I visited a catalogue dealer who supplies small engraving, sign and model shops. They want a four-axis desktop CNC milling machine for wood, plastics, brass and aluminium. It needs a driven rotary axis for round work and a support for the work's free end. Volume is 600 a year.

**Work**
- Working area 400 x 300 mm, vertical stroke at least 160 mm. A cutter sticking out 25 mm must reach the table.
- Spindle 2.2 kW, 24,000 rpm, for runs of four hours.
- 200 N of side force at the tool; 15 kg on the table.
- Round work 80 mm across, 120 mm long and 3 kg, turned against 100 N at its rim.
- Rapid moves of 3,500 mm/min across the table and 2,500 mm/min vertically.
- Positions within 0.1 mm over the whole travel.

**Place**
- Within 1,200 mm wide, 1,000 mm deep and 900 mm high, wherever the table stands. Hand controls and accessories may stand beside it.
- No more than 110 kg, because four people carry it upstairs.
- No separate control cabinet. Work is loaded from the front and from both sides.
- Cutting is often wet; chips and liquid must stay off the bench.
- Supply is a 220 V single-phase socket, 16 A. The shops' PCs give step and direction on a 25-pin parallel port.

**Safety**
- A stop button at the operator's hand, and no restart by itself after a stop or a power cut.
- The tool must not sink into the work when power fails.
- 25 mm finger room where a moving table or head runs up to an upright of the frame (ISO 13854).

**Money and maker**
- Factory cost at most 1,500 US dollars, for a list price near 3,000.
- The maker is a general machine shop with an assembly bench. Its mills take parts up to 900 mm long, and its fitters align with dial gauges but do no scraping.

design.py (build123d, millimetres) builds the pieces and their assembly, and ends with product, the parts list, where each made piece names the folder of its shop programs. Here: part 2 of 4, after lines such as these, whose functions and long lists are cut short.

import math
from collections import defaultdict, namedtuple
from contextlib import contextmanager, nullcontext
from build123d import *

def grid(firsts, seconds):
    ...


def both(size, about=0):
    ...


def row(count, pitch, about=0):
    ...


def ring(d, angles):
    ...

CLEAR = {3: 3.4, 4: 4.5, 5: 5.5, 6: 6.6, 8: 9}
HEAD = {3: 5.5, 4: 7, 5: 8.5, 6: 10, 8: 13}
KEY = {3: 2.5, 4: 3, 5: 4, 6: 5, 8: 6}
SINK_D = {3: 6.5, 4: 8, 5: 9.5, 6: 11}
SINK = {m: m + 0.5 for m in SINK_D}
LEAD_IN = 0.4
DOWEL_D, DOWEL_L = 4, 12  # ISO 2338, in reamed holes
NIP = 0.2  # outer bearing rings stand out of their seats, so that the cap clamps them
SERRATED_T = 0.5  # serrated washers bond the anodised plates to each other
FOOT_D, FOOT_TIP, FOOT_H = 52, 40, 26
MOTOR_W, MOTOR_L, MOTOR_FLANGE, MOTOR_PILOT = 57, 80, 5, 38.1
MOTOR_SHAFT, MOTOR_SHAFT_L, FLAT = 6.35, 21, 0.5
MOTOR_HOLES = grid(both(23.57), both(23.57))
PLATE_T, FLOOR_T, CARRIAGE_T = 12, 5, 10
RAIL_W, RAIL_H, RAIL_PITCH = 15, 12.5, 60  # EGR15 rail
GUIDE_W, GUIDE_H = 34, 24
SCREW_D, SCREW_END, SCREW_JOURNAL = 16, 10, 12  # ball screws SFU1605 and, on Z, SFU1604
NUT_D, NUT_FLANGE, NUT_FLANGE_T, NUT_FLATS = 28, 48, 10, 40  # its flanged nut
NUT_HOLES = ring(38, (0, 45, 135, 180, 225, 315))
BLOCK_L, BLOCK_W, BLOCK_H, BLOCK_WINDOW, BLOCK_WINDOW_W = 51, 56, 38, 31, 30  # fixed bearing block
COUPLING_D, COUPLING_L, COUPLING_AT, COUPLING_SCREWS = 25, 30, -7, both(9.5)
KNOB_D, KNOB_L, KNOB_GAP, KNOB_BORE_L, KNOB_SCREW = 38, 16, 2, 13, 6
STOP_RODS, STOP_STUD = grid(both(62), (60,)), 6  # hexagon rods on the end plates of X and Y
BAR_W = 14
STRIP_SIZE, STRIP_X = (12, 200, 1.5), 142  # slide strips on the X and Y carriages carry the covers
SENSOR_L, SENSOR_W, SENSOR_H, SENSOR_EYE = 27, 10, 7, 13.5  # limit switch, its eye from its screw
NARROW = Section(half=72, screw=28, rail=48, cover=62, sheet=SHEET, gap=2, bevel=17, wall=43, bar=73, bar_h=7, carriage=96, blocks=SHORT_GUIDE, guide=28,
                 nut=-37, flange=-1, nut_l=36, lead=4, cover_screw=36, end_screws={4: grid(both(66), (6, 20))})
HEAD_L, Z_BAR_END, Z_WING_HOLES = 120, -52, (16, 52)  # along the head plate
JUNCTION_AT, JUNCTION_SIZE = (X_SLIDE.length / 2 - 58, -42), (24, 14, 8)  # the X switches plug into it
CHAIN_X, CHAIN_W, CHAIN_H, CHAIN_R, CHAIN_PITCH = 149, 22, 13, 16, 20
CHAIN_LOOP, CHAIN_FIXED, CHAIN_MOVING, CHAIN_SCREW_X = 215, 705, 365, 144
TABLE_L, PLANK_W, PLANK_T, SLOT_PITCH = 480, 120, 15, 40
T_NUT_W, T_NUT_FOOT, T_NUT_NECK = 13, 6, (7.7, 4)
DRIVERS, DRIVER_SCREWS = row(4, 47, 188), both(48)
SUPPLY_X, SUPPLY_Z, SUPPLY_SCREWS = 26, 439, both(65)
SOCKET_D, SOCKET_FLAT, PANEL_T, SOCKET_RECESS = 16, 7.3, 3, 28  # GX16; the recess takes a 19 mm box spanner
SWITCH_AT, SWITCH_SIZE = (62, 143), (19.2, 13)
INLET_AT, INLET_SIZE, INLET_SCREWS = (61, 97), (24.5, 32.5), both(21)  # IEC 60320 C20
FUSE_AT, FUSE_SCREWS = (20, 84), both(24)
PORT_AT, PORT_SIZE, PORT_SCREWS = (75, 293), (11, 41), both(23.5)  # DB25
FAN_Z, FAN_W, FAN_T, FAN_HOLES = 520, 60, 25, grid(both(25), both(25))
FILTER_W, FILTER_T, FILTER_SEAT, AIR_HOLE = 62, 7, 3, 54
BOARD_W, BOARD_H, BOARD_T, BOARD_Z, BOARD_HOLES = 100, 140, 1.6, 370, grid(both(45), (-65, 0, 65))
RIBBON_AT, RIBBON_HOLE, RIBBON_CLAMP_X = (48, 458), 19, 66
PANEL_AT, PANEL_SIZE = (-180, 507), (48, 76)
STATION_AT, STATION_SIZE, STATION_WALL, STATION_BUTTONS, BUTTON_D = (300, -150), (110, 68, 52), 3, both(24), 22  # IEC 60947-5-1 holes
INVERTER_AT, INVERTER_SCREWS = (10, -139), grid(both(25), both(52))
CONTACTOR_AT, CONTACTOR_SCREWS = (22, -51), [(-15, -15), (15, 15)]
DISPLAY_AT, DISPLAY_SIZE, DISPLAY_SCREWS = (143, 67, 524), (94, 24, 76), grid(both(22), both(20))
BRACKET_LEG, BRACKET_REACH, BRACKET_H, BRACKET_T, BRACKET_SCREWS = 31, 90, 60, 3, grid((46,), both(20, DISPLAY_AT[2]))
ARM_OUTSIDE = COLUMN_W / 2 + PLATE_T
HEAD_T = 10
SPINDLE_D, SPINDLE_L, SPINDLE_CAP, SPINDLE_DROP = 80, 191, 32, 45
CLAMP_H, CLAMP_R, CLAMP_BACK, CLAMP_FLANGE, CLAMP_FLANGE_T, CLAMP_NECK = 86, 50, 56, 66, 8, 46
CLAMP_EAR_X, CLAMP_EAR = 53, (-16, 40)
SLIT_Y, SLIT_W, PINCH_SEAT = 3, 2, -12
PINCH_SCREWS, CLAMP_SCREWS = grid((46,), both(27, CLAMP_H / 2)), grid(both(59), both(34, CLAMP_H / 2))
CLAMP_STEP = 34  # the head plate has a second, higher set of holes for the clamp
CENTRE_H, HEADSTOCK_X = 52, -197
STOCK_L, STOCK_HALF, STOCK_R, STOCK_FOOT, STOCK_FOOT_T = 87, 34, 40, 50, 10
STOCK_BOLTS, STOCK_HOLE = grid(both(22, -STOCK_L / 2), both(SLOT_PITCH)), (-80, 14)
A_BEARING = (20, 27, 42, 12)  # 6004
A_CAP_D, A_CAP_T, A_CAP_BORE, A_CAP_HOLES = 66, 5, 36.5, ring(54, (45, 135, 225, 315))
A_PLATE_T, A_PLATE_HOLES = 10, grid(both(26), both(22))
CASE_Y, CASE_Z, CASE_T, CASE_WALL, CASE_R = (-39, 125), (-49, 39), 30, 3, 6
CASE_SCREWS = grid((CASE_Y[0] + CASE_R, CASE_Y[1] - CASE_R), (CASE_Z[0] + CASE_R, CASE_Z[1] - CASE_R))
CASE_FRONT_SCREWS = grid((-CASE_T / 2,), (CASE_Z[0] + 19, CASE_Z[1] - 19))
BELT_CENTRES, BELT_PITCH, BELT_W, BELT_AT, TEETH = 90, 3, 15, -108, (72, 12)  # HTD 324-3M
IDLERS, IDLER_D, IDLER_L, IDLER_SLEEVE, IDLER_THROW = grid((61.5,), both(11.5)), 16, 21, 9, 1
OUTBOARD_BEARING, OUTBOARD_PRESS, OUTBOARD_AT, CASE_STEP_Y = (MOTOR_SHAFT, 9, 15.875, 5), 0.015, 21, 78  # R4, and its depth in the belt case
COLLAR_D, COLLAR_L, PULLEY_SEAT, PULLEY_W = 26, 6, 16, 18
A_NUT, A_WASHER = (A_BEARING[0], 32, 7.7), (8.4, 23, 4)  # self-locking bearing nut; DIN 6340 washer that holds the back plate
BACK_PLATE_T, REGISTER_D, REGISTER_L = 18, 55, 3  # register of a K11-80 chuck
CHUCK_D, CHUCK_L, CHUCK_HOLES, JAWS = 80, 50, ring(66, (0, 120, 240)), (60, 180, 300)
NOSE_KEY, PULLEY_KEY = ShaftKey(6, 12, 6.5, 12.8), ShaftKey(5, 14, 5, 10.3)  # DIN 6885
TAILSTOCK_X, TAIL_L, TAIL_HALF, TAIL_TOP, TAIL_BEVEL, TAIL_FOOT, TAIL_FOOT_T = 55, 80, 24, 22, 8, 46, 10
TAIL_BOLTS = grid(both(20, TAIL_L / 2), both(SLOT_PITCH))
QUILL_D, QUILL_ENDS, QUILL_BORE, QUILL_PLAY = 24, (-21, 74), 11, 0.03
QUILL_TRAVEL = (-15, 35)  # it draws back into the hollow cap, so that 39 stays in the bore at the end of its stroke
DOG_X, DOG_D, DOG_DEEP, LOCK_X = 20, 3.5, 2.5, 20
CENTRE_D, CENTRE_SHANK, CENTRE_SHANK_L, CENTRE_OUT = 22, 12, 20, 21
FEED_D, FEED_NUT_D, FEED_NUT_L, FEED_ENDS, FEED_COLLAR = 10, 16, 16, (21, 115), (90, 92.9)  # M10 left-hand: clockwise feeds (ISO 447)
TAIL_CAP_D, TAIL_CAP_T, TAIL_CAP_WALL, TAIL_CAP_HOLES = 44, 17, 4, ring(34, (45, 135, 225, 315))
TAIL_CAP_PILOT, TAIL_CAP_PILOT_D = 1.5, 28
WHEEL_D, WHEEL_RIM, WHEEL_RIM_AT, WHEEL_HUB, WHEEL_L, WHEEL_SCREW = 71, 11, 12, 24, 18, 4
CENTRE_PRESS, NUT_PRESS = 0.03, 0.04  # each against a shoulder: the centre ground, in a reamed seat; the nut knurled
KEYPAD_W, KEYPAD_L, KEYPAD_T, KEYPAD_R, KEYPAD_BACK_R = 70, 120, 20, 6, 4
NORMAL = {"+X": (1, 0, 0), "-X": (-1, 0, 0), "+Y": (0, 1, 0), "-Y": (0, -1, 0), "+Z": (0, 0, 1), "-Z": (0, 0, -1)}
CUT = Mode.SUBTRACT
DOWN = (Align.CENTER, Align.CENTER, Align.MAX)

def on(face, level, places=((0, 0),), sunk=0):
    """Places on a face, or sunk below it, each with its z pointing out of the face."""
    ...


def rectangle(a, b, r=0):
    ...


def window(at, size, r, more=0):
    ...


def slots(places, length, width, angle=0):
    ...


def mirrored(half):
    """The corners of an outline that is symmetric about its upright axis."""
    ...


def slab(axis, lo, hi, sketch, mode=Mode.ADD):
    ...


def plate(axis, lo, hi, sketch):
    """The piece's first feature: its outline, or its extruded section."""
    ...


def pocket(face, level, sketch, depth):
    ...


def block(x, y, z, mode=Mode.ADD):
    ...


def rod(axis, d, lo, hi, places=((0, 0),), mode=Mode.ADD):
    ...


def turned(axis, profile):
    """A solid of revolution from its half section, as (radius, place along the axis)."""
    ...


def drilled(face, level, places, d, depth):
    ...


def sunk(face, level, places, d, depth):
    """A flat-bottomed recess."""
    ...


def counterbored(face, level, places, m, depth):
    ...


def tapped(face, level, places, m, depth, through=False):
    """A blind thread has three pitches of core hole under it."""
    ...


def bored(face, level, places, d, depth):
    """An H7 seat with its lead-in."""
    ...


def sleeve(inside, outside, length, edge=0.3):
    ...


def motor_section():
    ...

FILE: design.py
def make_display_bracket():
    """An angle with its outer corner at the origin: one leg along x behind the display, the other along the arm."""
    with BuildPart() as p:
        with BuildSketch(mode=Mode.PRIVATE) as s:
            Polygon((0, 0), (0, -BRACKET_LEG), (BRACKET_T, -BRACKET_LEG), (BRACKET_T, -BRACKET_T), (BRACKET_REACH, -BRACKET_T), (BRACKET_REACH, 0), align=None)
            fillet(s.vertices().sort_by_distance((BRACKET_T, -BRACKET_T, 0))[0], BRACKET_T)
            fillet(s.vertices().sort_by_distance((0, 0, 0))[0], 2 * BRACKET_T)
        plate("Z", -BRACKET_H / 2, BRACKET_H / 2, s.sketch)
        drilled("+X", BRACKET_T, [(y - DISPLAY_AT[1] - BRACKET_T, z - DISPLAY_AT[2]) for y, z in BRACKET_SCREWS], CLEAR[4], BRACKET_T)
        drilled("+Y", 0, [(DISPLAY_AT[0] - ARM_OUTSIDE + x, z) for x, z in DISPLAY_SCREWS], CLEAR[3], BRACKET_T)
    return p.part


def make_head_plate():
    with BuildPart() as p:
        plate("Z", 0, HEAD_T, rectangle(both(HEAD_L / 2), both(NARROW.bar + BAR_W / 2), 2))
        counterbored("+Z", HEAD_T, grid((Z_BAR_END, *Z_WING_HOLES), both(NARROW.bar)), 5, HEAD_T)
        tapped("+Z", HEAD_T, [(z + up - HEAD_L / 2, x) for x, z in CLAMP_SCREWS for up in (0, CLAMP_STEP)], 6, HEAD_T, through=True)
    return p.part


def make_spindle_clamp():
    flange = CLAMP_BACK - CLAMP_FLANGE_T
    with BuildPart() as p:
        with BuildSketch(mode=Mode.PRIVATE) as s:
            Circle(CLAMP_R)
            Polygon((-CLAMP_NECK, 0), (CLAMP_NECK - 8, CLAMP_EAR[0]), (CLAMP_EAR_X, CLAMP_EAR[0]), (CLAMP_EAR_X, CLAMP_EAR[1] - 6), (CLAMP_NECK, CLAMP_EAR[1]), (CLAMP_NECK, flange),
                    (CLAMP_FLANGE, flange), (CLAMP_FLANGE, CLAMP_BACK), (-CLAMP_FLANGE, CLAMP_BACK), (-CLAMP_FLANGE, flange), (-CLAMP_NECK, flange), align=None)
            with Locations(*grid(both(33), (41,))):
                Circle(6.5, mode=CUT)  # cores of the extrusion
        plate("Z", 0, CLAMP_H, s.sketch)
        bored("+Z", CLAMP_H, [(0, 0)], SPINDLE_D, CLAMP_H)
        drilled("-Y", flange, CLAMP_SCREWS, CLEAR[6], CLAMP_FLANGE_T)
        sunk("-Y", -30, PINCH_SCREWS, SINK_D[5], 30 + PINCH_SEAT)
        drilled("-Y", PINCH_SEAT, PINCH_SCREWS, CLEAR[5], SLIT_Y - PINCH_SEAT)
        tapped("-Y", SLIT_Y + SLIT_W, PINCH_SCREWS, 5, 15)
        block((SPINDLE_D / 2 - 2, CLAMP_FLANGE), (SLIT_Y, SLIT_Y + SLIT_W), (0, CLAMP_H), CUT)
    return p.part


def make_interface_board():
    """Passes step and direction and interlocks them and the spindle's start; the port is isolated from the 24 V side"""
    with BuildPart() as p:
        plate("Z", 0, BOARD_T, rectangle(both(BOARD_W / 2), both(BOARD_H / 2)))
        drilled("+Z", BOARD_T, BOARD_HOLES, 3.2, BOARD_T)
    return p.part


# ================================================================ Made pieces: rotary axis
def foot_slots(bolts, half, level, depth):
    """Open slots for the screws of the T-nuts."""
    pocket("+Z", level, slots([(x, math.copysign((abs(y) + half + 6) / 2, y)) for x, y in bolts], half + 6 - SLOT_PITCH, CLEAR[6], 90), depth)


def make_headstock():
    foot = STOCK_FOOT_T - CENTRE_H
    with BuildPart() as p:
        with BuildSketch(mode=Mode.PRIVATE) as s:
            Circle(STOCK_R)
            Rectangle(2 * STOCK_HALF, 2 * STOCK_R, mode=Mode.INTERSECT)
            Polygon(*mirrored([(22, foot), (27, -CENTRE_H), (STOCK_FOOT, -CENTRE_H), (STOCK_FOOT, foot), (STOCK_HALF, foot), (STOCK_HALF, 0)]), align=None)
        plate("X", -STOCK_L, -NIP, s.sketch)
        bored("+X", -NIP, [(0, 0)], A_BEARING[2], STOCK_L - NIP)
        tapped("+X", -NIP, A_CAP_HOLES, 3, 8)
        tapped("-X", -STOCK_L, A_PLATE_HOLES, 5, 13)
        tapped("-Y", -STOCK_HALF, [STOCK_HOLE], 3, 5)
        foot_slots(STOCK_BOLTS, STOCK_FOOT, foot, STOCK_FOOT_T)
    return p.part


def make_headstock_cap():
    with BuildPart() as p:
        turned("X", sleeve(A_CAP_BORE, A_CAP_D, A_CAP_T, 0.5))
        counterbored("+X", A_CAP_T, A_CAP_HOLES, 3, A_CAP_T)
    return p.part


def make_bearing_sleeve():
    """Spaces the outer rings"""
    with BuildPart() as p:
        turned("X", sleeve(A_CAP_BORE, A_BEARING[2] - 0.1, STOCK_L - 2 * A_BEARING[3], LEAD_IN))
    return p.part


A_SHAFT_END, A_THREAD_END = BELT_AT - PULLEY_W / 2 - 1, -STOCK_L - A_NUT[2] - 2
WASHER_SEAT = BACK_PLATE_T + REGISTER_L - A_WASHER[2]
NOSE_END, NOSE_TAP = COLLAR_L + WASHER_SEAT - 0.5, 14
KEY_AT = (COLLAR_L + NOSE_END) / 2


def make_rotary_shaft():
    """Keyed pulley seat, M20 x 1 for the lock nut, two bearing seats, collar, and a keyed nose with M8 for the back plate"""
    r, nose, tail = A_BEARING[0] / 2, A_BEARING[0] / 2 - 0.01, PULLEY_SEAT / 2
    with BuildPart() as p:
        turned("X", [(0, A_SHAFT_END), (tail - 0.5, A_SHAFT_END), (tail, A_SHAFT_END + 0.5), (tail, A_THREAD_END), (r - 0.8, A_THREAD_END), (r, A_THREAD_END + 0.8),
                     (r, 0), (COLLAR_D / 2, 0), (COLLAR_D / 2, COLLAR_L), (nose, COLLAR_L), (nose, NOSE_END - 0.5), (nose - 0.5, NOSE_END), (0, NOSE_END)])
        tapped("+X", NOSE_END, [(0, 0)], 8, NOSE_TAP)
        for key, at, top in ((NOSE_KEY, KEY_AT, r), (PULLEY_KEY, BELT_AT, tail)):
            pocket("+Y", top, slots([(at, 0)], key.length - key.width, key.width), top - key.floor)
    return p.part


def make_back_plate():
    """It comes off with the chuck when its central screw is undone through the open jaws."""
    r, bore, register, end, recess = CHUCK_D / 2, A_BEARING[0] / 2, REGISTER_D / 2 - 0.01, BACK_PLATE_T + REGISTER_L, A_WASHER[1] / 2 + 2
    with BuildPart() as p:
        turned("X", [(bore + 0.6, 0), (r - 1, 0), (r, 1), (r, BACK_PLATE_T - 0.5), (r - 0.5, BACK_PLATE_T), (register, BACK_PLATE_T), (register, end - 0.5), (register - 0.5, end),
                     (recess, end), (recess, WASHER_SEAT), (bore, WASHER_SEAT), (bore, 0.6)])
        block((0, end), (0, NOSE_KEY.top), both(NOSE_KEY.width / 2), CUT)
        counterbored("-X", 0, CHUCK_HOLES, 6, BACK_PLATE_T)
    return p.part


A_MOTOR_SCREWS = [(BELT_CENTRES + y, z) for y, z in MOTOR_HOLES]
IDLER_SCREWS = [(y - IDLER_THROW, z) for y, z in IDLERS]


def make_rotary_plate():
    """Closes the headstock and carries the motor and the belt's two rollers."""
    with BuildPart() as p:
        plate("X", -A_PLATE_T, 0, rectangle(CASE_Y, CASE_Z, CASE_R))
        drilled("-X", -A_PLATE_T, [(0, 0)], A_CAP_BORE, A_PLATE_T)
        counterbored("-X", -A_PLATE_T, A_PLATE_HOLES, 5, A_PLATE_T)
        tapped("-X", -A_PLATE_T, CASE_SCREWS + A_MOTOR_SCREWS, 4, A_PLATE_T, through=True)
        tapped("-X", -A_PLATE_T, IDLER_SCREWS, 5, A_PLATE_T, through=True)
        bored("+X", 0, [(BELT_CENTRES, 0)], MOTOR_PILOT + 0.05, A_PLATE_T)
    return p.part


def case_room(rear):
    with BuildSketch() as s:
        add(rectangle((CASE_Y[0] + CASE_WALL, rear), (CASE_Z[0] + CASE_WALL, CASE_Z[1] - CASE_WALL)))
        with Locations(*CASE_SCREWS):
            Circle(CASE_R, mode=CUT)
        fillet(s.vertices(), 5.5)
    return s.sketch


def make_belt_case():
    """Its floor is thick behind the small pulley and holds the motor shaft's outer bearing, which centres it before its screws are tightened."""
    with BuildPart() as p:
        plate("X", -CASE_T, 0, rectangle(CASE_Y, CASE_Z, CASE_R))
        pocket("+X", 0, case_room(CASE_Y[1] - CASE_WALL), OUTBOARD_AT)
        pocket("+X", -OUTBOARD_AT, case_room(CASE_STEP_Y), CASE_T - CASE_WALL - OUTBOARD_AT)
        bored("+X", -OUTBOARD_AT, [(BELT_CENTRES, 0)], OUTBOARD_BEARING[2] - OUTBOARD_PRESS, OUTBOARD_BEARING[3] + 1)
        counterbored("-X", -CASE_T, CASE_SCREWS, 4, CASE_T)
        tapped("-Y", CASE_Y[0], CASE_FRONT_SCREWS, 3, CASE_WALL, through=True)
    return p.part


def make_tailstock():
    foot = TAIL_FOOT_T - CENTRE_H
    with BuildPart() as p:
        with BuildSketch(mode=Mode.PRIVATE) as s:
            Polygon(*mirrored([(12, 4 - CENTRE_H), (16, -CENTRE_H), (TAIL_FOOT, -CENTRE_H), (TAIL_FOOT, foot), (TAIL_HALF, foot),
                               (TAIL_HALF, TAIL_TOP - TAIL_BEVEL), (TAIL_HALF - TAIL_BEVEL, TAIL_TOP)]), align=None)
        plate("X", 0, TAIL_L, s.sketch)
        sunk("+X", TAIL_L, [(0, 0)], TAIL_CAP_PILOT_D + 0.04, TAIL_CAP_PILOT + 0.5)
        with Locations(*on("+X", TAIL_L)):
            Cone(TAIL_CAP_PILOT_D / 2, TAIL_CAP_PILOT_D / 2 + LEAD_IN, LEAD_IN, align=DOWN, mode=CUT)
        bored("+X", TAIL_L - TAIL_CAP_PILOT - 0.5, [(0, 0)], QUILL_D, TAIL_L - TAIL_CAP_PILOT - 0.5)
        tapped("+X", TAIL_L, TAIL_CAP_HOLES, 3, 9)
        tapped("-Y", -TAIL_HALF, [(DOG_X, 0)], 5, TAIL_HALF - QUILL_D / 2 + 1, through=True)
        tapped("+Y", TAIL_HALF, [(LOCK_X, 0)], 5, TAIL_HALF - QUILL_D / 2 + 1, through=True)  # lock screw
        foot_slots(TAIL_BOLTS, TAIL_FOOT, foot, TAIL_FOOT_T)
    return p.part


def make_quill():
    (front, back), r, socket, seat = QUILL_ENDS, (QUILL_D - QUILL_PLAY) / 2, CENTRE_SHANK / 2, FEED_NUT_D / 2
    with BuildPart() as p:
        turned("X", [(socket + 0.8, front), (r - 0.5, front), (r, front + 0.5), (r, back - 0.5), (r - 0.5, back), (seat + 0.3, back), (seat, back - 0.3), (seat, back - FEED_NUT_L),
                     (QUILL_BORE / 2, back - FEED_NUT_L), (QUILL_BORE / 2, front + CENTRE_SHANK_L + 2), (socket, front + CENTRE_SHANK_L + 2), (socket, front + 0.8)])
        pocket("-Y", -QUILL_D / 2, slots([(DOG_X + sum(QUILL_TRAVEL) / 2, 0)], QUILL_TRAVEL[1] - QUILL_TRAVEL[0], DOG_D + 0.1), DOG_DEEP)
    return p.part


def make_centre():
    """A 60 degree dead centre, from its shoulder."""
    r, shank, tip = CENTRE_D / 2, (CENTRE_SHANK + CENTRE_PRESS) / 2, 0.3
    with BuildPart() as p:
        turned("X", [(0, -CENTRE_OUT), (tip, -CENTRE_OUT), (r, (r - tip) / math.tan(math.radians(30)) - CENTRE_OUT), (r, 0), (shank + 0.5, 0), (shank, 0.5), (shank, CENTRE_SHANK_L - 1),
                     (shank - 0.5, CENTRE_SHANK_L), (0, CENTRE_SHANK_L)])
    return p.part


def make_feed_nut():
    r = (FEED_NUT_D + NUT_PRESS) / 2
    with BuildPart() as p:
        turned("X", [(FEED_D / 2, 0), (r - 0.5, 0), (r, 0.5), (r, FEED_NUT_L), (FEED_D / 2, FEED_NUT_L)])
    return p.part


FEED_THREAD = (FEED_ENDS[0], FEED_COLLAR[0] - 3)
WHEEL_X = TAIL_L + TAIL_CAP_T + 0.1


def make_feed_screw():
    (tip, end), r, journal = FEED_ENDS, FEED_D / 2, FEED_D / 2 - 0.02
    with BuildPart() as p:
        turned("X", [(0, tip), (r - 1, tip), (r, tip + 1), (r, FEED_THREAD[1]), (r - 1.1, FEED_THREAD[1]), (r - 1.1, FEED_COLLAR[0]), (8, FEED_COLLAR[0]), (8, FEED_COLLAR[1]),
                     (journal, FEED_COLLAR[1]), (journal, end - 0.5), (journal - 0.5, end), (0, end)])
        pocket("+Z", r, rectangle(both(3.5, WHEEL_X + WHEEL_SCREW), both(r + 3), 0), FLAT)
    return p.part


def make_tail_cap():
    """Hollow for the quill's end; the feed screw bears on its wall."""
    r, pilot, room, bore, wall = TAIL_CAP_D / 2, TAIL_CAP_PILOT_D / 2, QUILL_D / 2 + 0.25, FEED_D / 2, TAIL_CAP_T - TAIL_CAP_WALL
    with BuildPart() as p:
        turned("X", [(room + 0.3, -TAIL_CAP_PILOT), (pilot - LEAD_IN, -TAIL_CAP_PILOT), (pilot, LEAD_IN - TAIL_CAP_PILOT), (pilot, 0), (r, 0), (r, TAIL_CAP_T - 0.5), (r - 0.5, TAIL_CAP_T),
                     (bore, TAIL_CAP_T), (bore, wall + 0.3), (bore + 0.3, wall), (room, wall), (room, 0.3 - TAIL_CAP_PILOT)])
        counterbored("+X", TAIL_CAP_T, TAIL_CAP_HOLES, 3, TAIL_CAP_T)
    return p.part


# ================================================================ Bought pieces: fasteners and bearings
def hexagon(across_flats, lo, hi, mode=Mode.ADD):
    with BuildSketch() as s:
        RegularPolygon(across_flats / 2, 6, major_radius=False)
    slab("Z", lo, hi, s.sketch, mode)


def make_cap_screw(m, length):
    with BuildPart() as p:
        turned("Z", [(0, -length), (0.38 * m, -length), (m / 2, 0.12 * m - length), (m / 2, 0), (HEAD[m] / 2, 0), (HEAD[m] / 2, 0.9 * m), (HEAD[m] / 2 - 0.1 * m, m), (0, m)])
        hexagon(KEY[m], 0.45 * m, m, CUT)
    return p.part


def make_button_screw(m, length):
    with BuildPart() as p:
        turned("Z", [(0, -length), (0.38 * m, -length), (m / 2, 0.12 * m - length), (m / 2, 0), (0.95 * m, 0), (0.95 * m, 0.08 * m), (0.86 * m, 0.22 * m), (0.39 * m, 0.55 * m), (0, 0.55 * m)])
        hexagon(0.6 * m, 0.2 * m, m, CUT)
    return p.part


def make_set_screw(m, length):
    with BuildPart() as p:
        turned("Z", [(0, -length), (0.38 * m, -length), (m / 2, 0.12 * m - length), (m / 2, 0), (0, 0)])
        hexagon(m / 2, -0.39 * length, 0, CUT)
    return p.part


def make_nut(m, across_flats, height):
    with BuildPart() as p:
        r, corner = across_flats / 2, across_flats / math.sqrt(3)
        turned("Z", [(m / 2, 0), (r, 0), (corner, height / 6), (corner, height * 5 / 6), (r, height), (m / 2, height)])
        hexagon(across_flats, 0, height, Mode.INTERSECT)
    return p.part


def make_tube(inside, outside, length):
    with BuildPart() as p:
        rod("Z", outside, 0, length)
        rod("Z", inside, 0, length, mode=CUT)
    return p.part


def make_serrated_washer(m):
    return make_tube(m + 0.3, HEAD[m], SERRATED_T)


def make_inner_ring(bearing):
    return make_tube(bearing[0], bearing[1], bearing[3])


def make_outer_ring(bearing):
    return make_tube(bearing[1] + 0.1, bearing[2], bearing[3])


def make_dowel():
    r = DOWEL_D / 2
    with BuildPart() as p:
        turned("Z", [(0, 0), (r - LEAD_IN, 0), (r, LEAD_IN), (r, DOWEL_L - LEAD_IN), (r - LEAD_IN, DOWEL_L), (0, DOWEL_L)])
    return p.part


def make_key(key):
    with BuildPart() as p:
        slab("Z", 0, key.width, slots([(0, 0)], key.length - key.width, key.width))
    return p.part


def make_nylon_nut():
    with BuildPart() as p:
        add(make_nut(4, 7, 3.2))
        turned("Z", [(2, 3.2), (3.3, 3.2), (3.3, 4.5), (2.8, 5), (2, 5)])
    return p.part


def make_bearing_nut(nut):
    """Slotted for a pin socket, with a friction ring in its outer face."""
    bore, r, width = nut[0] / 2, nut[1] / 2, nut[2]
    with BuildPart() as p:
        turned("Z", [(bore, 0), (r - 2.5, 0), (r, 1.5), (r, width), (bore, width)])
        with PolarLocations(r, 4):
            Box(4, 3.5, 20, mode=CUT)
    return p.part


def make_stop_rod(length):
    with BuildPart() as p:
        hexagon(8, 0, length)
        rod("Z", 5, -STOP_STUD, 0)
        rod("Z", 4.2, length - 10, length, mode=CUT)
    return p.part


def make_t_nut():
    """From the underside of the slot's lips."""
    half, (neck, high) = both(T_NUT_W / 2), T_NUT_NECK
    with BuildPart() as p:
        block(half, half, (-T_NUT_FOOT, 0))
        block(half, both(neck / 2), (0, high))
        rod("Z", 6, -T_NUT_FOOT, high, mode=CUT)
    return p.part


def make_slide_strip():
    with BuildPart() as p:
        Box(*STRIP_SIZE, align=(Align.CENTER, Align.CENTER, Align.MIN))
    return p.part


DOG_L = 12


def make_dog_screw():
    with BuildPart() as p:
        turned("Z", [(0, -DOG_L), (DOG_D / 2, -DOG_L), (DOG_D / 2, 2.8 - DOG_L), (2.5, 2.8 - DOG_L), (2.5, 0), (0, 0)])
        hexagon(2.5, -3, 0, CUT)
    return p.part


def make_thumb_screw():
    with BuildPart() as p:
        turned("Z", [(0, -16), (2, -16), (2.5, -15.5), (2.5, 0), (4.5, 0), (4.5, 6), (8, 6), (8, 10), (0, 10)])
        with Locations((0, 0, 8)), PolarLocations(8.2, 20):
            Cylinder(0.7, 4, mode=CUT)
    return p.part


def make_foot():
    with BuildPart() as p:
        turned("Z", [(0, 0), (FOOT_TIP / 2 - 2, 0), (FOOT_TIP / 2 + 0.5, 2), (FOOT_D / 2, FOOT_H), (4, FOOT_H), (4, FOOT_H + 9.5), (0, FOOT_H + 9.5)])
    return p.part


def make_grommet(hole, bore, length):
    with BuildPart() as p:
        turned("Z", [(bore / 2, -length), (hole / 2, -length), (hole / 2, 0), (hole / 2 + 1.5, 0), (hole / 2 + 1.5, 1.2), (hole / 2 + 0.5, 2), (bore / 2, 2)])
    return p.part


def make_ribbon_grommet():
    """Closed but for a slit, so that no finger passes."""
    with BuildPart() as p:
        add(make_grommet(RIBBON_HOLE, 2, 5))
        block(both(2.2), both(7), (-5, 2), CUT)
    return p.part


def make_gland(thread, cable):
    r, cap = thread / 2, thread / 2 + 2.3
    with BuildPart() as p:
        turned("Z", [(0, -8), (r, -8), (r, 5.5), (cap, 5.5), (cap, 16), (r, 22), (0, 22)])
        hexagon(thread + 3, 0, 3.5)
        rod("Z", cable, -8, 22, mode=CUT)
    return p.part


def make_ribbon_clamp():
    with BuildPart() as p:
        block(both(4), both(10), (0, 5))
        block(both(4), both(6.8), (0.6, 3.4), CUT)
    return p.part


CLIP_LOOP = (0, 9, 4.5)


def make_cable_clip():
    with BuildPart() as p:
        block(both(4), (-5, CLIP_LOOP[1]), (0, 2))
        rod("X", 9, -4, 4, [CLIP_LOOP[1:]])
        rod("X", 6.6, -4, 4, [CLIP_LOOP[1:]], CUT)
        rod("Z", 4.3, 0, 2, mode=CUT)
    return p.part


# ================================================================ Bought pieces: guides and drives
def make_rail(slide):
    with BuildPart() as p:
        with BuildSketch(mode=Mode.PRIVATE) as s:
            Polygon(*mirrored([(RAIL_W / 2, 0), (RAIL_W / 2, 5), (RAIL_W / 2 - 1.5, 6.5), (RAIL_W / 2 - 1.5, 8), (RAIL_W / 2, 9.5), (RAIL_W / 2, RAIL_H - 1), (RAIL_W / 2 - 1, RAIL_H)]), align=None)
        slab("X", -slide.rail_l / 2, slide.rail_l / 2, s.sketch)
        holes = grid(row(slide.rail_holes, RAIL_PITCH), (0,))
        rod("Z", CLEAR[4], 0, RAIL_H, holes, CUT)
        rod("Z", 7.5, RAIL_H - 5.3, RAIL_H, holes, CUT)
    return p.part


def make_guide_block(guide):
    """From the underside of its rail."""
    side = RAIL_W / 2 + 0.04
    with BuildPart() as p:
        block(both(guide.body / 2), both(GUIDE_W / 2), (4.5, GUIDE_H))
        block(both(guide.length / 2), both(GUIDE_W / 2 - 0.5), (4.5, GUIDE_H - 1))
        with BuildSketch(mode=Mode.PRIVATE) as s:
            Polygon(*mirrored([(side, 0), (side, 5.02), (side - 1.5, 6.52), (side - 1.5, 7.98), (side, 9.48), (side, RAIL_H - 0.98), (side - 1, RAIL_H + 0.04)]), align=None)
        slab("X", -guide.length, guide.length, s.sketch, CUT)
        rod("Z", 4, GUIDE_H - 6, GUIDE_H, guide.holes, CUT)
    return p.part


SCREW_TIP, SCREW_THREAD = COUPLING_AT - 3, (-BLOCK_WINDOW, 8 - BLOCK_WINDOW)


def make_ball_screw(slide):
    """From the motor plate's inner face, with machined ends."""
    far, r, end, journal = -slide.length, SCREW_D / 2, SCREW_END / 2, SCREW_JOURNAL / 2
    last = far - PLATE_T - KNOB_GAP - KNOB_BORE_L + 1
    with BuildPart() as p:
        turned("X", [(0, last), (end - 0.5, last), (end, last + 0.5), (end, far), (6.5, far), (6.5, far + 2), (r, far + 2), (r, -BLOCK_L), (journal, -BLOCK_L),
                     (journal, SCREW_THREAD[1]), (end, SCREW_THREAD[1]), (end, SCREW_TIP - 0.5), (end - 0.5, SCREW_TIP), (0, SCREW_TIP)])
        for ends in ((last, last + 11), (SCREW_TIP - 11, SCREW_TIP)):
            block(ends, both(end), (end - FLAT, end), CUT)
    return p.part


def make_ball_nut(section):
    end = NUT_FLANGE_T - section.nut_l
    with BuildPart() as p:
        rod("X", NUT_FLANGE, 0, NUT_FLANGE_T)
        block((0, NUT_FLANGE_T), both(NUT_FLANGE), both(NUT_FLATS / 2), Mode.INTERSECT)
        rod("X", NUT_D, end, 0)
        rod("X", SCREW_D + 0.06, end, NUT_FLANGE_T, mode=CUT)
        rod("X", CLEAR[5], 0, NUT_FLANGE_T, NUT_HOLES, CUT)
    return p.part


def make_coupling():
    end = COUPLING_L / 2
    with BuildPart() as p:
        rod("X", COUPLING_D, -end, end)
        rod("X", COUPLING_D + 1, -3, 3, mode=CUT)
        rod("X", COUPLING_D - 1, -3, 3)
        rod("X", SCREW_END, -end, -2, mode=CUT)
        rod("X", MOTOR_SHAFT, -end, end, mode=CUT)
        rod("Z", 4, 0, COUPLING_D, grid(COUPLING_SCREWS, (0,)), CUT)
    return p.part


MOTOR_LEAD = (0, -MOTOR_W / 2 - 3, 9 - MOTOR_L)

def make_stepper_stator(brake=0):
    """The face is at z = 0 and the shaft points to +z; its lead plugs in at the back, on the -y side. A brake makes it longer and has a plug of its own."""
    half, back = MOTOR_W / 2, -MOTOR_L - brake
    with BuildPart() as p:
        slab("Z", -MOTOR_FLANGE, 0, rectangle(both(half), both(half), 4.5))
        slab("Z", back, -MOTOR_FLANGE, motor_section())
        rod("Z", MOTOR_PILOT, 0, 1.6)
        rod("Z", 5, -MOTOR_FLANGE, 0, MOTOR_HOLES, CUT)
        rod("Z", 5.5, back, back + 2, grid(both(16.5), both(16.5)), CUT)
        rod("Z", 12, back, back + 2, mode=CUT)
        rod("Z", 36, 12 - MOTOR_L, -12, mode=CUT)
        rod("Z", MOTOR_SHAFT + 0.06, back, 1.6, mode=CUT)
        for behind in {0, brake}:
            block(both(5), (MOTOR_LEAD[1], -half), both(4, MOTOR_LEAD[2] - behind))
    return p.part


def make_stepper_rotor(shaft, brake=0):
    with BuildPart() as p:
        rod("Z", MOTOR_SHAFT, 2 - MOTOR_L - brake, shaft)
        rod("Z", 35.5, 12.1 - MOTOR_L, -12.1)
        block(both(4), (MOTOR_SHAFT / 2 - FLAT, 4), (4, MOTOR_SHAFT_L), CUT)
    return p.part


def pitch_r(teeth):
    return teeth * BELT_PITCH / math.pi / 2


BELT_LINE, BELT_BACK = 0.38, 1.2  # the pitch line lies 0.38 over the pulley's tips


def toothed(teeth, width):
    tips = pitch_r(teeth) - BELT_LINE
    with BuildSketch() as s:
        Circle(tips)
        with PolarLocations(tips - 0.3, teeth, 180 / teeth):
            Circle(0.9, mode=CUT)
    slab("X", -width / 2, width / 2, s.sketch)


def make_large_pulley():
    with BuildPart() as p:
        toothed(TEETH[0], PULLEY_W)
        rod("X", PULLEY_SEAT, -PULLEY_W, PULLEY_W, mode=CUT)
        block(both(PULLEY_W), both(PULLEY_KEY.width / 2), (0, PULLEY_KEY.top), CUT)
        rod("Z", 5, 0, 40, mode=CUT)
    return p.part


SMALL_HUB_SCREW = 13


def make_small_pulley():
    with BuildPart() as p:
        toothed(TEETH[1], BELT_W + 1)
        rod("X", 16, -PULLEY_W / 2, -BELT_W / 2 - 0.5)
        rod("X", 18, BELT_W / 2 + 0.5, SMALL_HUB_SCREW + 4)
        rod("X", MOTOR_SHAFT, -PULLEY_W, PULLEY_W, mode=CUT)
        for axis in "YZ":
            rod(axis, 4, 0, 10, [(SMALL_HUB_SCREW, 0)], CUT)
    return p.part


def make_belt():
    """The belt's back, on the pulleys' tips and between the two rollers."""
    large, small = (pitch_r(teeth) - BELT_LINE for teeth in TEETH)
    (y, z), roller = IDLERS[1], IDLER_D / 2 + BELT_BACK
    first = math.atan2(z, y) + math.acos((large + roller) / math.hypot(y, z))  # the directions square to the two free runs
    second = math.atan2(z, y - BELT_CENTRES) - math.acos((small + roller) / math.hypot(y - BELT_CENTRES, z))

    def out(centre, r, angle):
        return (centre[0] + r * math.cos(angle), centre[1] + r * math.sin(angle))

    with BuildPart() as p:
        with BuildSketch(mode=Mode.PRIVATE) as s:
            for more, mode in ((BELT_BACK, Mode.ADD), (0, CUT)):
                a, e = out((0, 0), large + more, first), out((BELT_CENTRES, 0), small + more, second)
                b, c, d = (out((y, z), more - roller, angle) for angle in (first, (first + second) / 2, second))
                with BuildLine():
                    mirror([Line(a, b), ThreePointArc(b, c, d), Line(d, e)], Plane.XZ)
                    ThreePointArc(e, (BELT_CENTRES + small + more, 0), (e[0], -e[1]))
                    ThreePointArc(a, (-large - more, 0), (a[0], -a[1]))
                make_face(mode=mode)
        slab("X", -BELT_W / 2, BELT_W / 2, s.sketch)
    return p.part


def make_idler_sleeve():
    """About the roller's axis, from the plate; a spanner turns it about its screw."""
    with BuildPart() as p:
        rod("Z", IDLER_SLEEVE, 0, IDLER_L)
        rod("Z", IDLER_SLEEVE + 3, 0, 2)
        hexagon(IDLER_SLEEVE + 2, IDLER_L - 2, IDLER_L)
        rod("Z", 5.1, 0, IDLER_L, [(-IDLER_THROW, 0)], CUT)
    return p.part


def make_idler_roller():
    with BuildPart() as p:
        rod("Z", IDLER_D, 2.3, IDLER_L - 2.3)
        rod("Z", IDLER_SLEEVE + 0.06, 0, IDLER_L, mode=CUT)
    return p.part


def make_chuck():
    """Three stepped jaws in T-slots, nearly shut, and three key sockets between them."""
    r = CHUCK_D / 2
    with BuildPart() as p:
        turned("X", [(REGISTER_D / 2, 0), (r - 0.5, 0), (r, 0.5), (r, CHUCK_L - 1), (r - 1, CHUCK_L), (8, CHUCK_L), (8, REGISTER_L + 0.5), (REGISTER_D / 2, REGISTER_L + 0.5)])
        rod("X", 6, 0, 13, CHUCK_HOLES, CUT)
        for angle in JAWS:
            with Locations(Rot(angle, 0, 0)):
                block((CHUCK_L - 16, CHUCK_L), (33, r), both(4), CUT)
                block((CHUCK_L - 18, CHUCK_L - 12), (33, r), both(6.5), CUT)
                for reach, height in ((33, 5), (23, 10), (13, 16)):
                    block((CHUCK_L - 5, CHUCK_L + height), (4, reach), both(5.5))
                block((CHUCK_L - 5, CHUCK_L + 16), (2.5, 4), both(1.2))
            with Locations(Rot(angle + 60, 0, 0)):
                rod("Y", 17, r - 3, r, [(18, 0)], CUT)
                block(both(4, 18), (r - 12, r), both(4), CUT)
    return p.part


def make_handwheel():
    rim = (WHEEL_D - WHEEL_RIM) / 2
    with BuildPart() as p:
        rod("X", WHEEL_HUB, 0, WHEEL_L)
        with Locations(*on("+X", WHEEL_RIM_AT)):
            Torus(rim, WHEEL_RIM / 2)
        for angle in (30, 150, 270):
            with Locations(Rot(angle, 0, 0)):
                rod("Y", 7, 0, rim, [(WHEEL_RIM_AT - 3, 0)])
        rod("X", FEED_D, 0, WHEEL_L, mode=CUT)
        rod("Z", 4, 0, WHEEL_HUB / 2, [(WHEEL_SCREW, 0)], CUT)
    return p.part


WATER_PORTS, NOSE_L, COLLET_NUT = grid(both(15), (28,)), 6, (-42, -27)


def make_spindle_stator():
    """From the lower end of the shell: nose cap, shell, top cap with its socket and two water fittings."""
    r, seam = SPINDLE_D / 2, SPINDLE_L - SPINDLE_CAP
    with BuildPart() as p:
        turned("Z", [(7.55, -NOSE_L), (26, -NOSE_L), (28, 2 - NOSE_L), (28, 0), (r - 1, 0), (r, 1), (r, seam - 0.4), (r - 0.4, seam), (r, seam + 0.4), (r, SPINDLE_L - 1), (r - 1, SPINDLE_L),
                     (17, SPINDLE_L), (17, SPINDLE_L + 4), (SOCKET_D / 2, SPINDLE_L + 4), (SOCKET_D / 2, SPINDLE_L + 14), (0, SPINDLE_L + 14), (0, 160), (7.55, 160), (7.55, 140),
                     (19, 140), (19, 35), (7.55, 35)])
        for d, lo, hi in ((11, 0, 6), (8, 6, 15), (12, 15, 27), (9, 27, 31)):
            rod("Z", d, SPINDLE_L + lo, SPINDLE_L + hi, WATER_PORTS)
        rod("Z", 5, 30, SPINDLE_L + 31, WATER_PORTS, CUT)
        block(both(15), both(2, WATER_PORTS[0][1]), (30, 35), CUT)
    return p.part


def make_spindle_rotor():
    with BuildPart() as p:
        turned("Z", [(5.5, -38), (7, -38), (7, -12), (7.5, -12), (7.5, 35.1), (18.6, 35.1), (18.6, 139.9), (7.5, 139.9), (7.5, 158), (0, 158), (0, -20), (3.5, -20), (3.5, -24)])
        for side in both(1):
            block(both(1, 7.5 * side), both(8), (-23, -15), CUT)
    return p.part


def make_collet():
    with BuildPart() as p:
        turned("Z", [(1.6, -42), (4.2, -42), (5.5, -39), (5.5, -38), (3.5, -24), (1.6, -24)])
    return p.part


def make_collet_nut():
    lo, hi = COLLET_NUT
    with BuildPart() as p:
        turned("Z", [(4.2, lo), (8, lo), (9.5, lo + 1.5), (9.5, hi - 0.5), (9, hi), (7, hi), (7, -39), (5.5, -39)])
        with Locations((0, 0, hi - 2)), PolarLocations(9.5, 6):
            Box(2, 3, 5, mode=CUT)
    return p.part


def make_drag_chain():
    """The links and the fixed end bracket; the origin is the middle of the loop, and the lower run goes to +y."""
    lower, upper = CHAIN_FIXED - CHAIN_LOOP, CHAIN_MOVING - CHAIN_LOOP
    outer, inner, side = CHAIN_R + CHAIN_H / 2, CHAIN_R - CHAIN_H / 2, CHAIN_W / 2
    joints = [(k * CHAIN_PITCH, z) for run, z in ((lower, -CHAIN_R), (upper, CHAIN_R)) for k in range(int(run // CHAIN_PITCH) + 1)]
    with BuildPart() as p:
        with BuildSketch(mode=Mode.PRIVATE) as cheek:
            Circle(outer)
            Circle(inner, mode=CUT)
            Rectangle(outer, 2 * outer, align=(Align.MIN, Align.CENTER), mode=CUT)
            for run, z in ((lower, -CHAIN_R), (upper, CHAIN_R)):
                add(rectangle((0, run + 8), both(CHAIN_H / 2, z)))
            with Locations(*[(y, math.copysign(inner, z)) for y, z in joints[1:] if y]):
                Rectangle(3, 3, rotation=45, mode=CUT)
            with Locations(*joints, *ring(2 * CHAIN_R, (150, 210))):
                Rectangle(3.5, 3.5, mode=CUT)
        with BuildSketch(mode=Mode.PRIVATE) as bars:
            for y, z in joints:
                if y + CHAIN_PITCH <= (lower if z < 0 else upper):
                    with Locations(*[(y + CHAIN_PITCH / 2, math.copysign(r, z)) for r in (outer - 0.75, inner + 0.75)]):
                        Rectangle(10, 1.5)
            for r, length in ((outer - 1.2, 8), (inner + 1, 3)):
                with PolarLocations(r, 3, 120, 180):
                    Rectangle(1.5, length)
            add(rectangle(both(8, lower), (-outer, 2 - outer)))
        slab("X", -side, 2.5 - side, cheek.sketch)
        slab("X", side - 2.5, side, cheek.sketch)
        slab("X", 2.5 - side, side - 2.5, bars.sketch)
        rod("Z", CLEAR[3], -outer, 2 - outer, [(CHAIN_SCREW_X - CHAIN_X, lower)], CUT)
    return p.part


def make_chain_end():
    """The moving end bracket, between the last link's cheeks; from the middle of its top."""
    with BuildPart() as p:
        block(both(CHAIN_W / 2 - 2.5), both(8), (-4, 0))
        rod("Z", 3, -4, 0, [(CHAIN_SCREW_X - CHAIN_X, 0)], CUT)
    return p.part


# ================================================================ Bought pieces: electrics
def make_flat_sensor():
    """From its screw; its eye looks up at the -x end, and its lead leaves at +x."""
    with BuildPart() as p:
        block((10 - SENSOR_L, 10), both(SENSOR_W / 2), (0, SENSOR_H))
        rod("Z", 3.2, 0, SENSOR_H, mode=CUT)
        rod("Z", 6, SENSOR_H - 3, SENSOR_H, mode=CUT)
    return p.part


def make_junction():
    """Its two sockets look to -x, and its lead leaves at +x."""
    length, width, height = JUNCTION_SIZE
    with BuildPart() as p:
        slab("Z", 0, height, window((0, 0), (length, width), 2))
        rod("X", 4.5, -length / 2, 4 - length / 2, grid(both(3), (height / 2,)), CUT)
        rod("Z", 3.2, 0, height, mode=CUT)
    return p.part


def make_fuse_holder():
    with BuildPart() as p:
        block(both(28), both(7), (0, 3))
        block(both(20), both(7), (3, 16))
        rod("Z", CLEAR[3], 0, 3, grid(FUSE_SCREWS, (0,)), CUT)
    return p.part


def make_driver():
    """On its flange, with heat-sink fins at one side and a terminal row on top."""
    with BuildPart() as p:
        block(both(53), both(17), (0, 3))
        block(both(43), both(17), (3, 42))
        with GridLocations(8, 1, 10, 1):
            block(both(2.5), (11, 17), (6, 42), CUT)
        block(both(38), (-12, -2), (42, 51))
        with GridLocations(5.08, 1, 14, 1):
            block(both(1.5), (-9, -5), (46, 51), CUT)
        rod("Z", CLEAR[4], 0, 3, grid(DRIVER_SCREWS, (0,)), CUT)
    return p.part


def make_power_supply():
    with BuildPart() as p:
        block(both(31), both(110), (0, 31))
        block(both(31), (-110, -96), (16, 31), CUT)
        with Locations((0, -103, 0)), GridLocations(8, 1, 7, 1):
            block(both(3), both(4), (12, 16), CUT)
        with GridLocations(7, 1, 7, 1):
            block(both(1.5), (-80, 95), (29, 31), CUT)
        rod("Z", 4, 0, 6.5, grid((0,), SUPPLY_SCREWS), CUT)
    return p.part


INVERTER_L, INVERTER_H, INVERTER_ROW, CONTACTOR_H = 128, 112, 55, 72


def make_inverter():
    with BuildPart() as p:
        block(both(38), both(INVERTER_L / 2), (0, INVERTER_H))
        block(both(38), both(9, INVERTER_ROW), (INVERTER_H - 22, INVERTER_H), CUT)
        with Locations((0, INVERTER_ROW, 0)), GridLocations(9, 1, 8, 1):
            block(both(3), both(4), (INVERTER_H - 26, INVERTER_H), CUT)
        with GridLocations(1, 9, 1, 13):
            block((-38, -24), both(3), (8, 80), CUT)
        rod("Z", 4, 0, 10, INVERTER_SCREWS, CUT)
    return p.part


def make_contactor():
    """Five pairs of terminals from the left: live, neutral, 24 V, the auxiliary contact, the coil."""
    with BuildPart() as p:
        block(both(24), both(22), (0, CONTACTOR_H - 14))
        block(both(24), both(9), (0, CONTACTOR_H))
        with GridLocations(9, 31, 5, 2):
            block(both(3), both(3), (CONTACTOR_H - 19, CONTACTOR_H), CUT)
        rod("Z", 4, 0, 10, CONTACTOR_SCREWS, CUT)
    return p.part


def make_fan():
    with BuildPart() as p:
        slab("Z", 0, FAN_T, rectangle(both(FAN_W / 2), both(FAN_W / 2), 4))
        rod("Z", FAN_W - 3, 0, FAN_T, mode=CUT)
        rod("Z", 26, 1, FAN_T - 1)
        with Locations((0, 0, 2)):
            Box(FAN_W - 2, 3, 2)
            Box(3, FAN_W - 2, 2)
        with Locations((0, 0, 14)), PolarLocations(19, 7):
            Box(16, 1.2, 18, rotation=(35, 0, 0))
        rod("Z", 4.3, 0, FAN_T, FAN_HOLES, CUT)
    return p.part


def make_filter_guard():
    """From the wall; the mat lies in its back, behind the slats."""
    with BuildPart() as p:
        slab("Z", 0, FILTER_T, rectangle(both(FILTER_W / 2), both(FILTER_W / 2), 4))
        rod("Z", AIR_HOLE + 4, 0, FILTER_T - 2, mode=CUT)
        for y, length in zip(row(9, 6), (18, 34, 44, 48, 50, 48, 44, 34, 18)):
            slab("Z", 0, FILTER_T, slots([(0, y)], length, 4), CUT)
        rod("Z", CLEAR[4], 0, FILTER_T, FAN_HOLES, CUT)
        rod("Z", 8.2, FILTER_SEAT, FILTER_T, FAN_HOLES, CUT)
    return p.part


def make_filter_mat():
    with BuildPart() as p:
        rod("Z", AIR_HOLE + 4, 0, FILTER_T - 2)
    return p.part


def make_socket(pins):
    """From the panel's outer face; a flat keeps it from turning, and a rib keys the plug."""
    r = SOCKET_D / 2
    with BuildPart() as p:
        turned("Z", [(0, -14), (5.5, -14), (5.5, -8), (r, -8), (r, 0), (9.5, 0), (9.5, 1.5), (r, 1.5), (r, 7), (6.5, 7), (6.5, 2), (0, 2)])
        block(both(r), (SOCKET_FLAT, r), (-8, 0), CUT)
        block(both(0.8), (-7, -5.5), (2, 7))
        rod("Z", 1.5, 2, 6, ring(7, [360 * k / pins for k in range(pins)]))
    return p.part


PLUG_L = 38


def make_plug():
    """From the front of its coupling ring."""
    with BuildPart() as p:
        turned("Z", [(SOCKET_D / 2, 0), (9.5, 0), (9.5, 10), (7.5, 11), (7.5, 22), (5.5, 30), (5.5, PLUG_L), (3.5, PLUG_L), (3.5, 8), (0, 8), (0, 5.5), (SOCKET_D / 2, 5.5)])
        block(both(8), both(2), (31, 37))
        rod("Z", 7, 30, PLUG_L, mode=CUT)
    return p.part


SPINDLE_PLUG_L = 60


def make_spindle_plug():
    with BuildPart() as p:
        turned("Z", [(SOCKET_D / 2, 0), (11, 0), (11, 8), (12.5, 9), (12.5, 24), (10, 27), (7.5, 48), (6.5, 48), (6.5, SPINDLE_PLUG_L), (4.5, SPINDLE_PLUG_L), (4.5, 14), (0, 14), (0, 10), (SOCKET_D / 2, 10)])
        block(both(3), both(11), (51, 58))
        rod("Z", 9, 48, SPINDLE_PLUG_L, mode=CUT)
    return p.part


COUPLER_L, COUPLER_RING = 56, 19


def make_coupler():
    """The A motor's plug, mated with its cable socket."""
    half = COUPLER_L / 2
    with BuildPart() as p:
        turned("X", [(0, -half), (5.5, -half), (7.5, 6 - half), (7.5, half - 10), (5.5, half - 6), (5.5, half), (0, half)])
        with BuildSketch(mode=Mode.PRIVATE) as s:
            RegularPolygon(COUPLER_RING / 2, 12, major_radius=False, rotation=15)
        slab("X", -9, 9, s.sketch)
    return p.part


def make_rocker_switch():
    with BuildPart() as p:
        slab("Z", -14, 0, window((0, 0), SWITCH_SIZE, 2))
        slab("Z", 0, 2, window((0, 0), (21, 15), 1))
        with BuildSketch(mode=Mode.PRIVATE) as s:
            Polygon((-8, 2), (8, 2), (8, 5), (0, 3), (-8, 2.5), align=None)
        slab("Y", -5, 5, s.sketch)
        with GridLocations(7, 7, 2, 2):
            block(both(0.4), both(2.4), (-20, -14))
    return p.part


def make_mains_inlet():
    with BuildPart() as p:
        with BuildSketch(mode=Mode.PRIVATE) as s:
            Polygon(*mirrored([(4, -26), (15, -18), (15, 18), (4, 26)]), align=None)
        slab("Z", 0, 3, s.sketch)
        slab("Z", -18, 0, window((0, 0), INLET_SIZE, 2, -0.15))
        block(both(10.5), both(14.5), (-15, 3), CUT)
        for x, y in ((-4, -6.5), (4, 0), (-4, 6.5)):
            block(both(1, x), both(2.5, y), (-25, 0))
        rod("Z", CLEAR[3], 0, 3, grid((0,), INLET_SCREWS), CUT)
    return p.part


def make_parallel_port():
    with BuildPart() as p:
        slab("Z", 0, 1, window((0, 0), (12.5, 53), 1))
        slab("Z", -14, 0, window((0, 0), PORT_SIZE, 2, -0.2))
        with BuildSketch(mode=Mode.PRIVATE) as s:
            Polygon((-4, -19.5), (4, -18), (4, 18), (-4, 19.5), align=None)
            fillet(s.vertices(), 2)
        slab("Z", 1, 7, s.sketch)
        with BuildSketch(mode=Mode.PRIVATE) as pins:
            with Locations(*grid((-1.4,), row(13, 2.77)), *grid((1.4,), row(12, 2.77))):
                Rectangle(1, 1)
        slab("Z", 4, 7, pins.sketch, CUT)
        rod("Z", 3.1, 0, 1, grid((0,), PORT_SCREWS), CUT)
    return p.part


BUTTON_BODY = 34


def make_station_box():
    """From the middle of its underside; its lead enters at -x."""
    length, width, height = STATION_SIZE
    with BuildPart() as p:
        slab("Z", 0, height, window((0, 0), (length, width), 6))
        fillet(p.faces().sort_by(Axis.Z)[-1].edges(), 2)
        slab("Z", STATION_WALL, height - STATION_WALL, window((0, 0), (length, width), 3, -STATION_WALL), CUT)
        rod("Z", BUTTON_D, STATION_WALL, height, grid(STATION_BUTTONS, (0,)), CUT)
        rod("X", 13, -length / 2 - 16, -length / 2, [(0, 12)])
        rod("X", 6, -length / 2 - 16, 0, [(0, 12)], CUT)
    return p.part


def button(head):
    """From the panel's outer face, with its contact block below."""
    r = BUTTON_D / 2
    turned("Z", [(0, -STATION_WALL), (r, -STATION_WALL), (r, 0), (14.5, 0), *head])
    block(both(14), both(14), (-BUTTON_BODY, -STATION_WALL))


def make_stop_button():
    with BuildPart() as p:
        button([(14.5, 10), (11, 11), (11, 18), (19.5, 18), (20, 25), (15, 30), (0, 32)])
    return p.part


def make_start_button():
    with BuildPart() as p:
        button([(14.5, 10), (13.5, 11), (11.5, 11), (11.5, 9.5), (0, 9.5)])
    return p.part


PANEL_FACE, KEY_SEAT, PAD_AT, KEY_SIZE, KEY_ROW = 1.5, 0.8, (6, -7), (13, 9), grid(row(3, 16.5), (-32,))


def key_mat():
    """The readout's window, the speed knob, the round key pad and the middle key, with the webs between them."""
    with BuildSketch() as s:
        add(window((0, 27), (45, 14), 1))
        with Locations(PAD_AT):
            Circle(16)
        with Locations((-17, 8)):
            Circle(6)
        add(window(KEY_ROW[1], KEY_SIZE, 1))
        add(rectangle(both(0.5), (-32, 27)))
        add(rectangle((-17, 0), both(0.5, 6)))
    return s.sketch


def make_inverter_panel():
    with BuildPart() as p:
        slab("Z", -16, 0, window((0, 0), PANEL_SIZE, 3.5))
        slab("Z", 0, PANEL_FACE, window((0, 0), PANEL_SIZE, 1.5, 2))
        for seat in (key_mat(), *(window(at, KEY_SIZE, 1) for at in KEY_ROW[::2])):
            slab("Z", KEY_SEAT, PANEL_FACE, seat, CUT)
        for at in KEY_ROW:
            slab("Z", 0, KEY_SEAT, window(at, KEY_SIZE, 1, 1), CUT)
        rod("Z", 35, 0, KEY_SEAT, [PAD_AT], CUT)
    return p.part


def make_inverter_keys():
    with BuildPart() as p:
        slab("Z", KEY_SEAT, PANEL_FACE, key_mat())
        slab("Z", 0, KEY_SEAT, window(KEY_ROW[1], KEY_SIZE, 1, 1))
        rod("Z", 35, 0, KEY_SEAT, [PAD_AT])
        rod("Z", 11, PANEL_FACE, 10, [(-17, 8)])
        with BuildSketch(mode=Mode.PRIVATE) as pad:
            with Locations(PAD_AT):
                Circle(15.5)
                for angle in (45, 135):
                    Rectangle(33, 1.2, rotation=angle, mode=CUT)
                Circle(6.5, mode=CUT)
                Circle(5)
        slab("Z", PANEL_FACE, 3, pad.sketch)
        slab("Z", PANEL_FACE, 3, window(KEY_ROW[1], KEY_SIZE, 1, -0.3))
    return p.part


def make_inverter_key():
    with BuildPart() as p:
        slab("Z", 0, KEY_SEAT, window((0, 0), KEY_SIZE, 1, 1))
        slab("Z", KEY_SEAT, 3, window((0, 0), KEY_SIZE, 1))
    return p.part


SCREEN_SIZE, SCREEN_DEEP = (70, 52), 3


def make_display_case():
    """From the middle of its back; the front looks to -y."""
    w, t, h = DISPLAY_SIZE
    with BuildPart() as p:
        slab("Y", -t, 0, window((0, 0), (w, h), 3))
        chamfer(p.faces().sort_by(Axis.Y)[0].edges(), 1)
        slab("Y", -t, SCREEN_DEEP - t, window((0, 0), SCREEN_SIZE, 0.5), CUT)
        rod("Y", 3, -8, 0, DISPLAY_SCREWS, CUT)
    return p.part


def make_display_screen():
    with BuildPart() as p:
        slab("Y", 1 - DISPLAY_SIZE[1], SCREEN_DEEP - DISPLAY_SIZE[1], window((0, 0), SCREEN_SIZE, 0.5))
    return p.part


RIBBON_PLUG_H = 12


def make_ribbon_plug():
    with BuildPart() as p:
        block(both(11), both(3.5), (0, RIBBON_PLUG_H))
        block(both(8), both(0.8), (RIBBON_PLUG_H - 4, RIBBON_PLUG_H), CUT)
    return p.part


KEY_FIELD = ((0, 36), (62, 62))
KEYS = grid(row(3, 11, 14), row(6, 10, 36)) + grid(both(6, -17), (11, 21)) + [(-17 + a, 47 + b) for a, b in ring(18, (0, 90, 180, 270))]


def make_keypad_case():
    """From the middle of its lower back edge; the keys look to +z."""
    with BuildPart() as p:
        slab("Z", 0, KEYPAD_T, rectangle(both(KEYPAD_W / 2), (0, KEYPAD_L), KEYPAD_R))
        chamfer(p.faces().sort_by(Axis.Z)[-1].edges(), 1.5)
        fillet(p.faces().sort_by(Axis.Z)[0].edges(), KEYPAD_BACK_R)
        slab("Z", KEYPAD_T - 0.6, KEYPAD_T, window(*KEY_FIELD, 2), CUT)
        rod("Z", 4, KEYPAD_T - 2, KEYPAD_T, grid(row(5, 11), (78,)), CUT)
        rod("Z", 2.5, KEYPAD_T - 2, KEYPAD_T, grid(row(6, 8.5, 3), (97,)), CUT)
        rod("Z", 10, 12, 16, [(0, -2)])
        rod("Z", 4, 12, 16, [(0, -3)], CUT)
        block((-27, -20), (104, 109), (KEYPAD_T - 3, KEYPAD_T), CUT)
    return p.part


def make_keypad_foil():
    with BuildPart() as p:
        slab("Z", KEYPAD_T - 0.6, KEYPAD_T, window(*KEY_FIELD, 2))
        rod("Z", 7.5, KEYPAD_T - 0.4, KEYPAD_T, KEYS, CUT)
        slab("Z", KEYPAD_T - 0.6, KEYPAD_T - 0.4, window(*KEY_FIELD, 2, -1), CUT)
    return p.part


def make_keypad_keys():
    with BuildPart() as p:
        slab("Z", KEYPAD_T - 0.6, KEYPAD_T - 0.4, window(*KEY_FIELD, 2, -1))
        rod("Z", 7.5, KEYPAD_T - 0.4, KEYPAD_T + 0.8, KEYS)
    return p.part


# ================================================================ Where each copy goes, in the order of assembly
PLACES, BODIES, STEPS, JOINS, STOPS = defaultdict(list), defaultdict(list, base=[]), [[]], [], []
HERE = [Location()]


@contextmanager
def frame(place):
    """Places and directions below are given in this frame."""
    HERE.append(HERE[-1] * place)
    yield
    HERE.pop()


def at_point(*xyz):
    return [round(v, 3) for v in (HERE[-1] * Pos(*xyz)).position]


def heading(place, local=(0, 0, 1)):
    return [round(v, 4) + 0 for v in (place * Pos(*local)).position - place.position]


def place(piece, body, *places):
    names = []
    for where in places or [Location()]:
        PLACES[piece].append(HERE[-1] * where)
        names.append(f"{piece}-{len(PLACES[piece])}")
    BODIES[body] += names
    return names


def put(names, way=None, travel=None):
    step = {"put": list(names)}
    if way and STEPS[-1]:
        step.update({"from": heading(HERE[-1], NORMAL.get(way, way)), "travel": travel})
    STEPS[-1].append(step)
    return names[0] if len(names) == 1 else names


def fit(piece, body, places=(), way="+Z", travel=60):
    return put(place(piece, body, *([places] if isinstance(places, Location) else places)), way, travel)


def drive_in(piece, body, places, travel):
    """Screws and the like go in along their own axes."""
    return put(place(piece, body, *places), tuple(heading(places[0])), travel)


def screws(kind, m, length, body, places):
    return drive_in(f"{kind} screw M{m}x{length}", body, places, length + 20)


def cap_screws(m, length, body, face, level, places, counterbore=True):
    return screws("Cap", m, length, body, on(face, level, places, SINK[m] if counterbore else 0))


def button_screws(m, length, body, face, level, places):
    return screws("Button", m, length, body, on(face, level, places))


def bonded_screws(kind, m, length, face, level, places, sunk=0, travel=40):
    """Screws between plates of the mains enclosure: the first and the last carry a serrated washer, which bites through the anodising; threads are left bare."""
    ends = (places[0], places[-1])
    drive_in(f"Serrated washer M{m}", "base", on(face, level, ends, sunk), travel)
    drive_in(f"{kind} screw M{m}x{length}", "base", on(face, level, ends, sunk - SERRATED_T) + on(face, level, places[1:-1], sunk), travel)


@contextmanager
def group(name, way, travel, first=None):
    """Built aside on the bench, then put in as one; first is a short move from its place, off its dowels."""
    STEPS.append([])
    yield
    steps = STEPS.pop()
    STEPS[-1].append({"group": name, "steps": steps})
    if first:
        STEPS[-1].append({"put": ["@" + name], "path": [heading(HERE[-1], first), heading(HERE[-1], tuple(Vector(NORMAL[way]) * travel))]})
    else:
        put(["@" + name], way, travel)


def join(a, b, how):
    JOINS.extend([one, b, how] for one in ([a] if isinstance(a, str) else a))


def dowels(body, face, level, places, into, depth=DOWEL_L / 2):
    join(drive_in("Dowel", body, on(face, level, places, depth), 20), into, "press")


def grommets(body, face, level, places, wall):
    join(drive_in("Grommet", body, on(face, level, places), 30), wall, "press")


def bearing(name, fixed, turning, where, way, travel=30):
    return put(place(name + " outer ring", fixed, where) + place(name + " inner ring", turning, where), way, travel)


def motor_facing(x, y=0, z=0):
    """The shaft points to -x, its flat upward."""
    return Plane((x, y, z), (0, -1, 0), (-1, 0, 0)).location
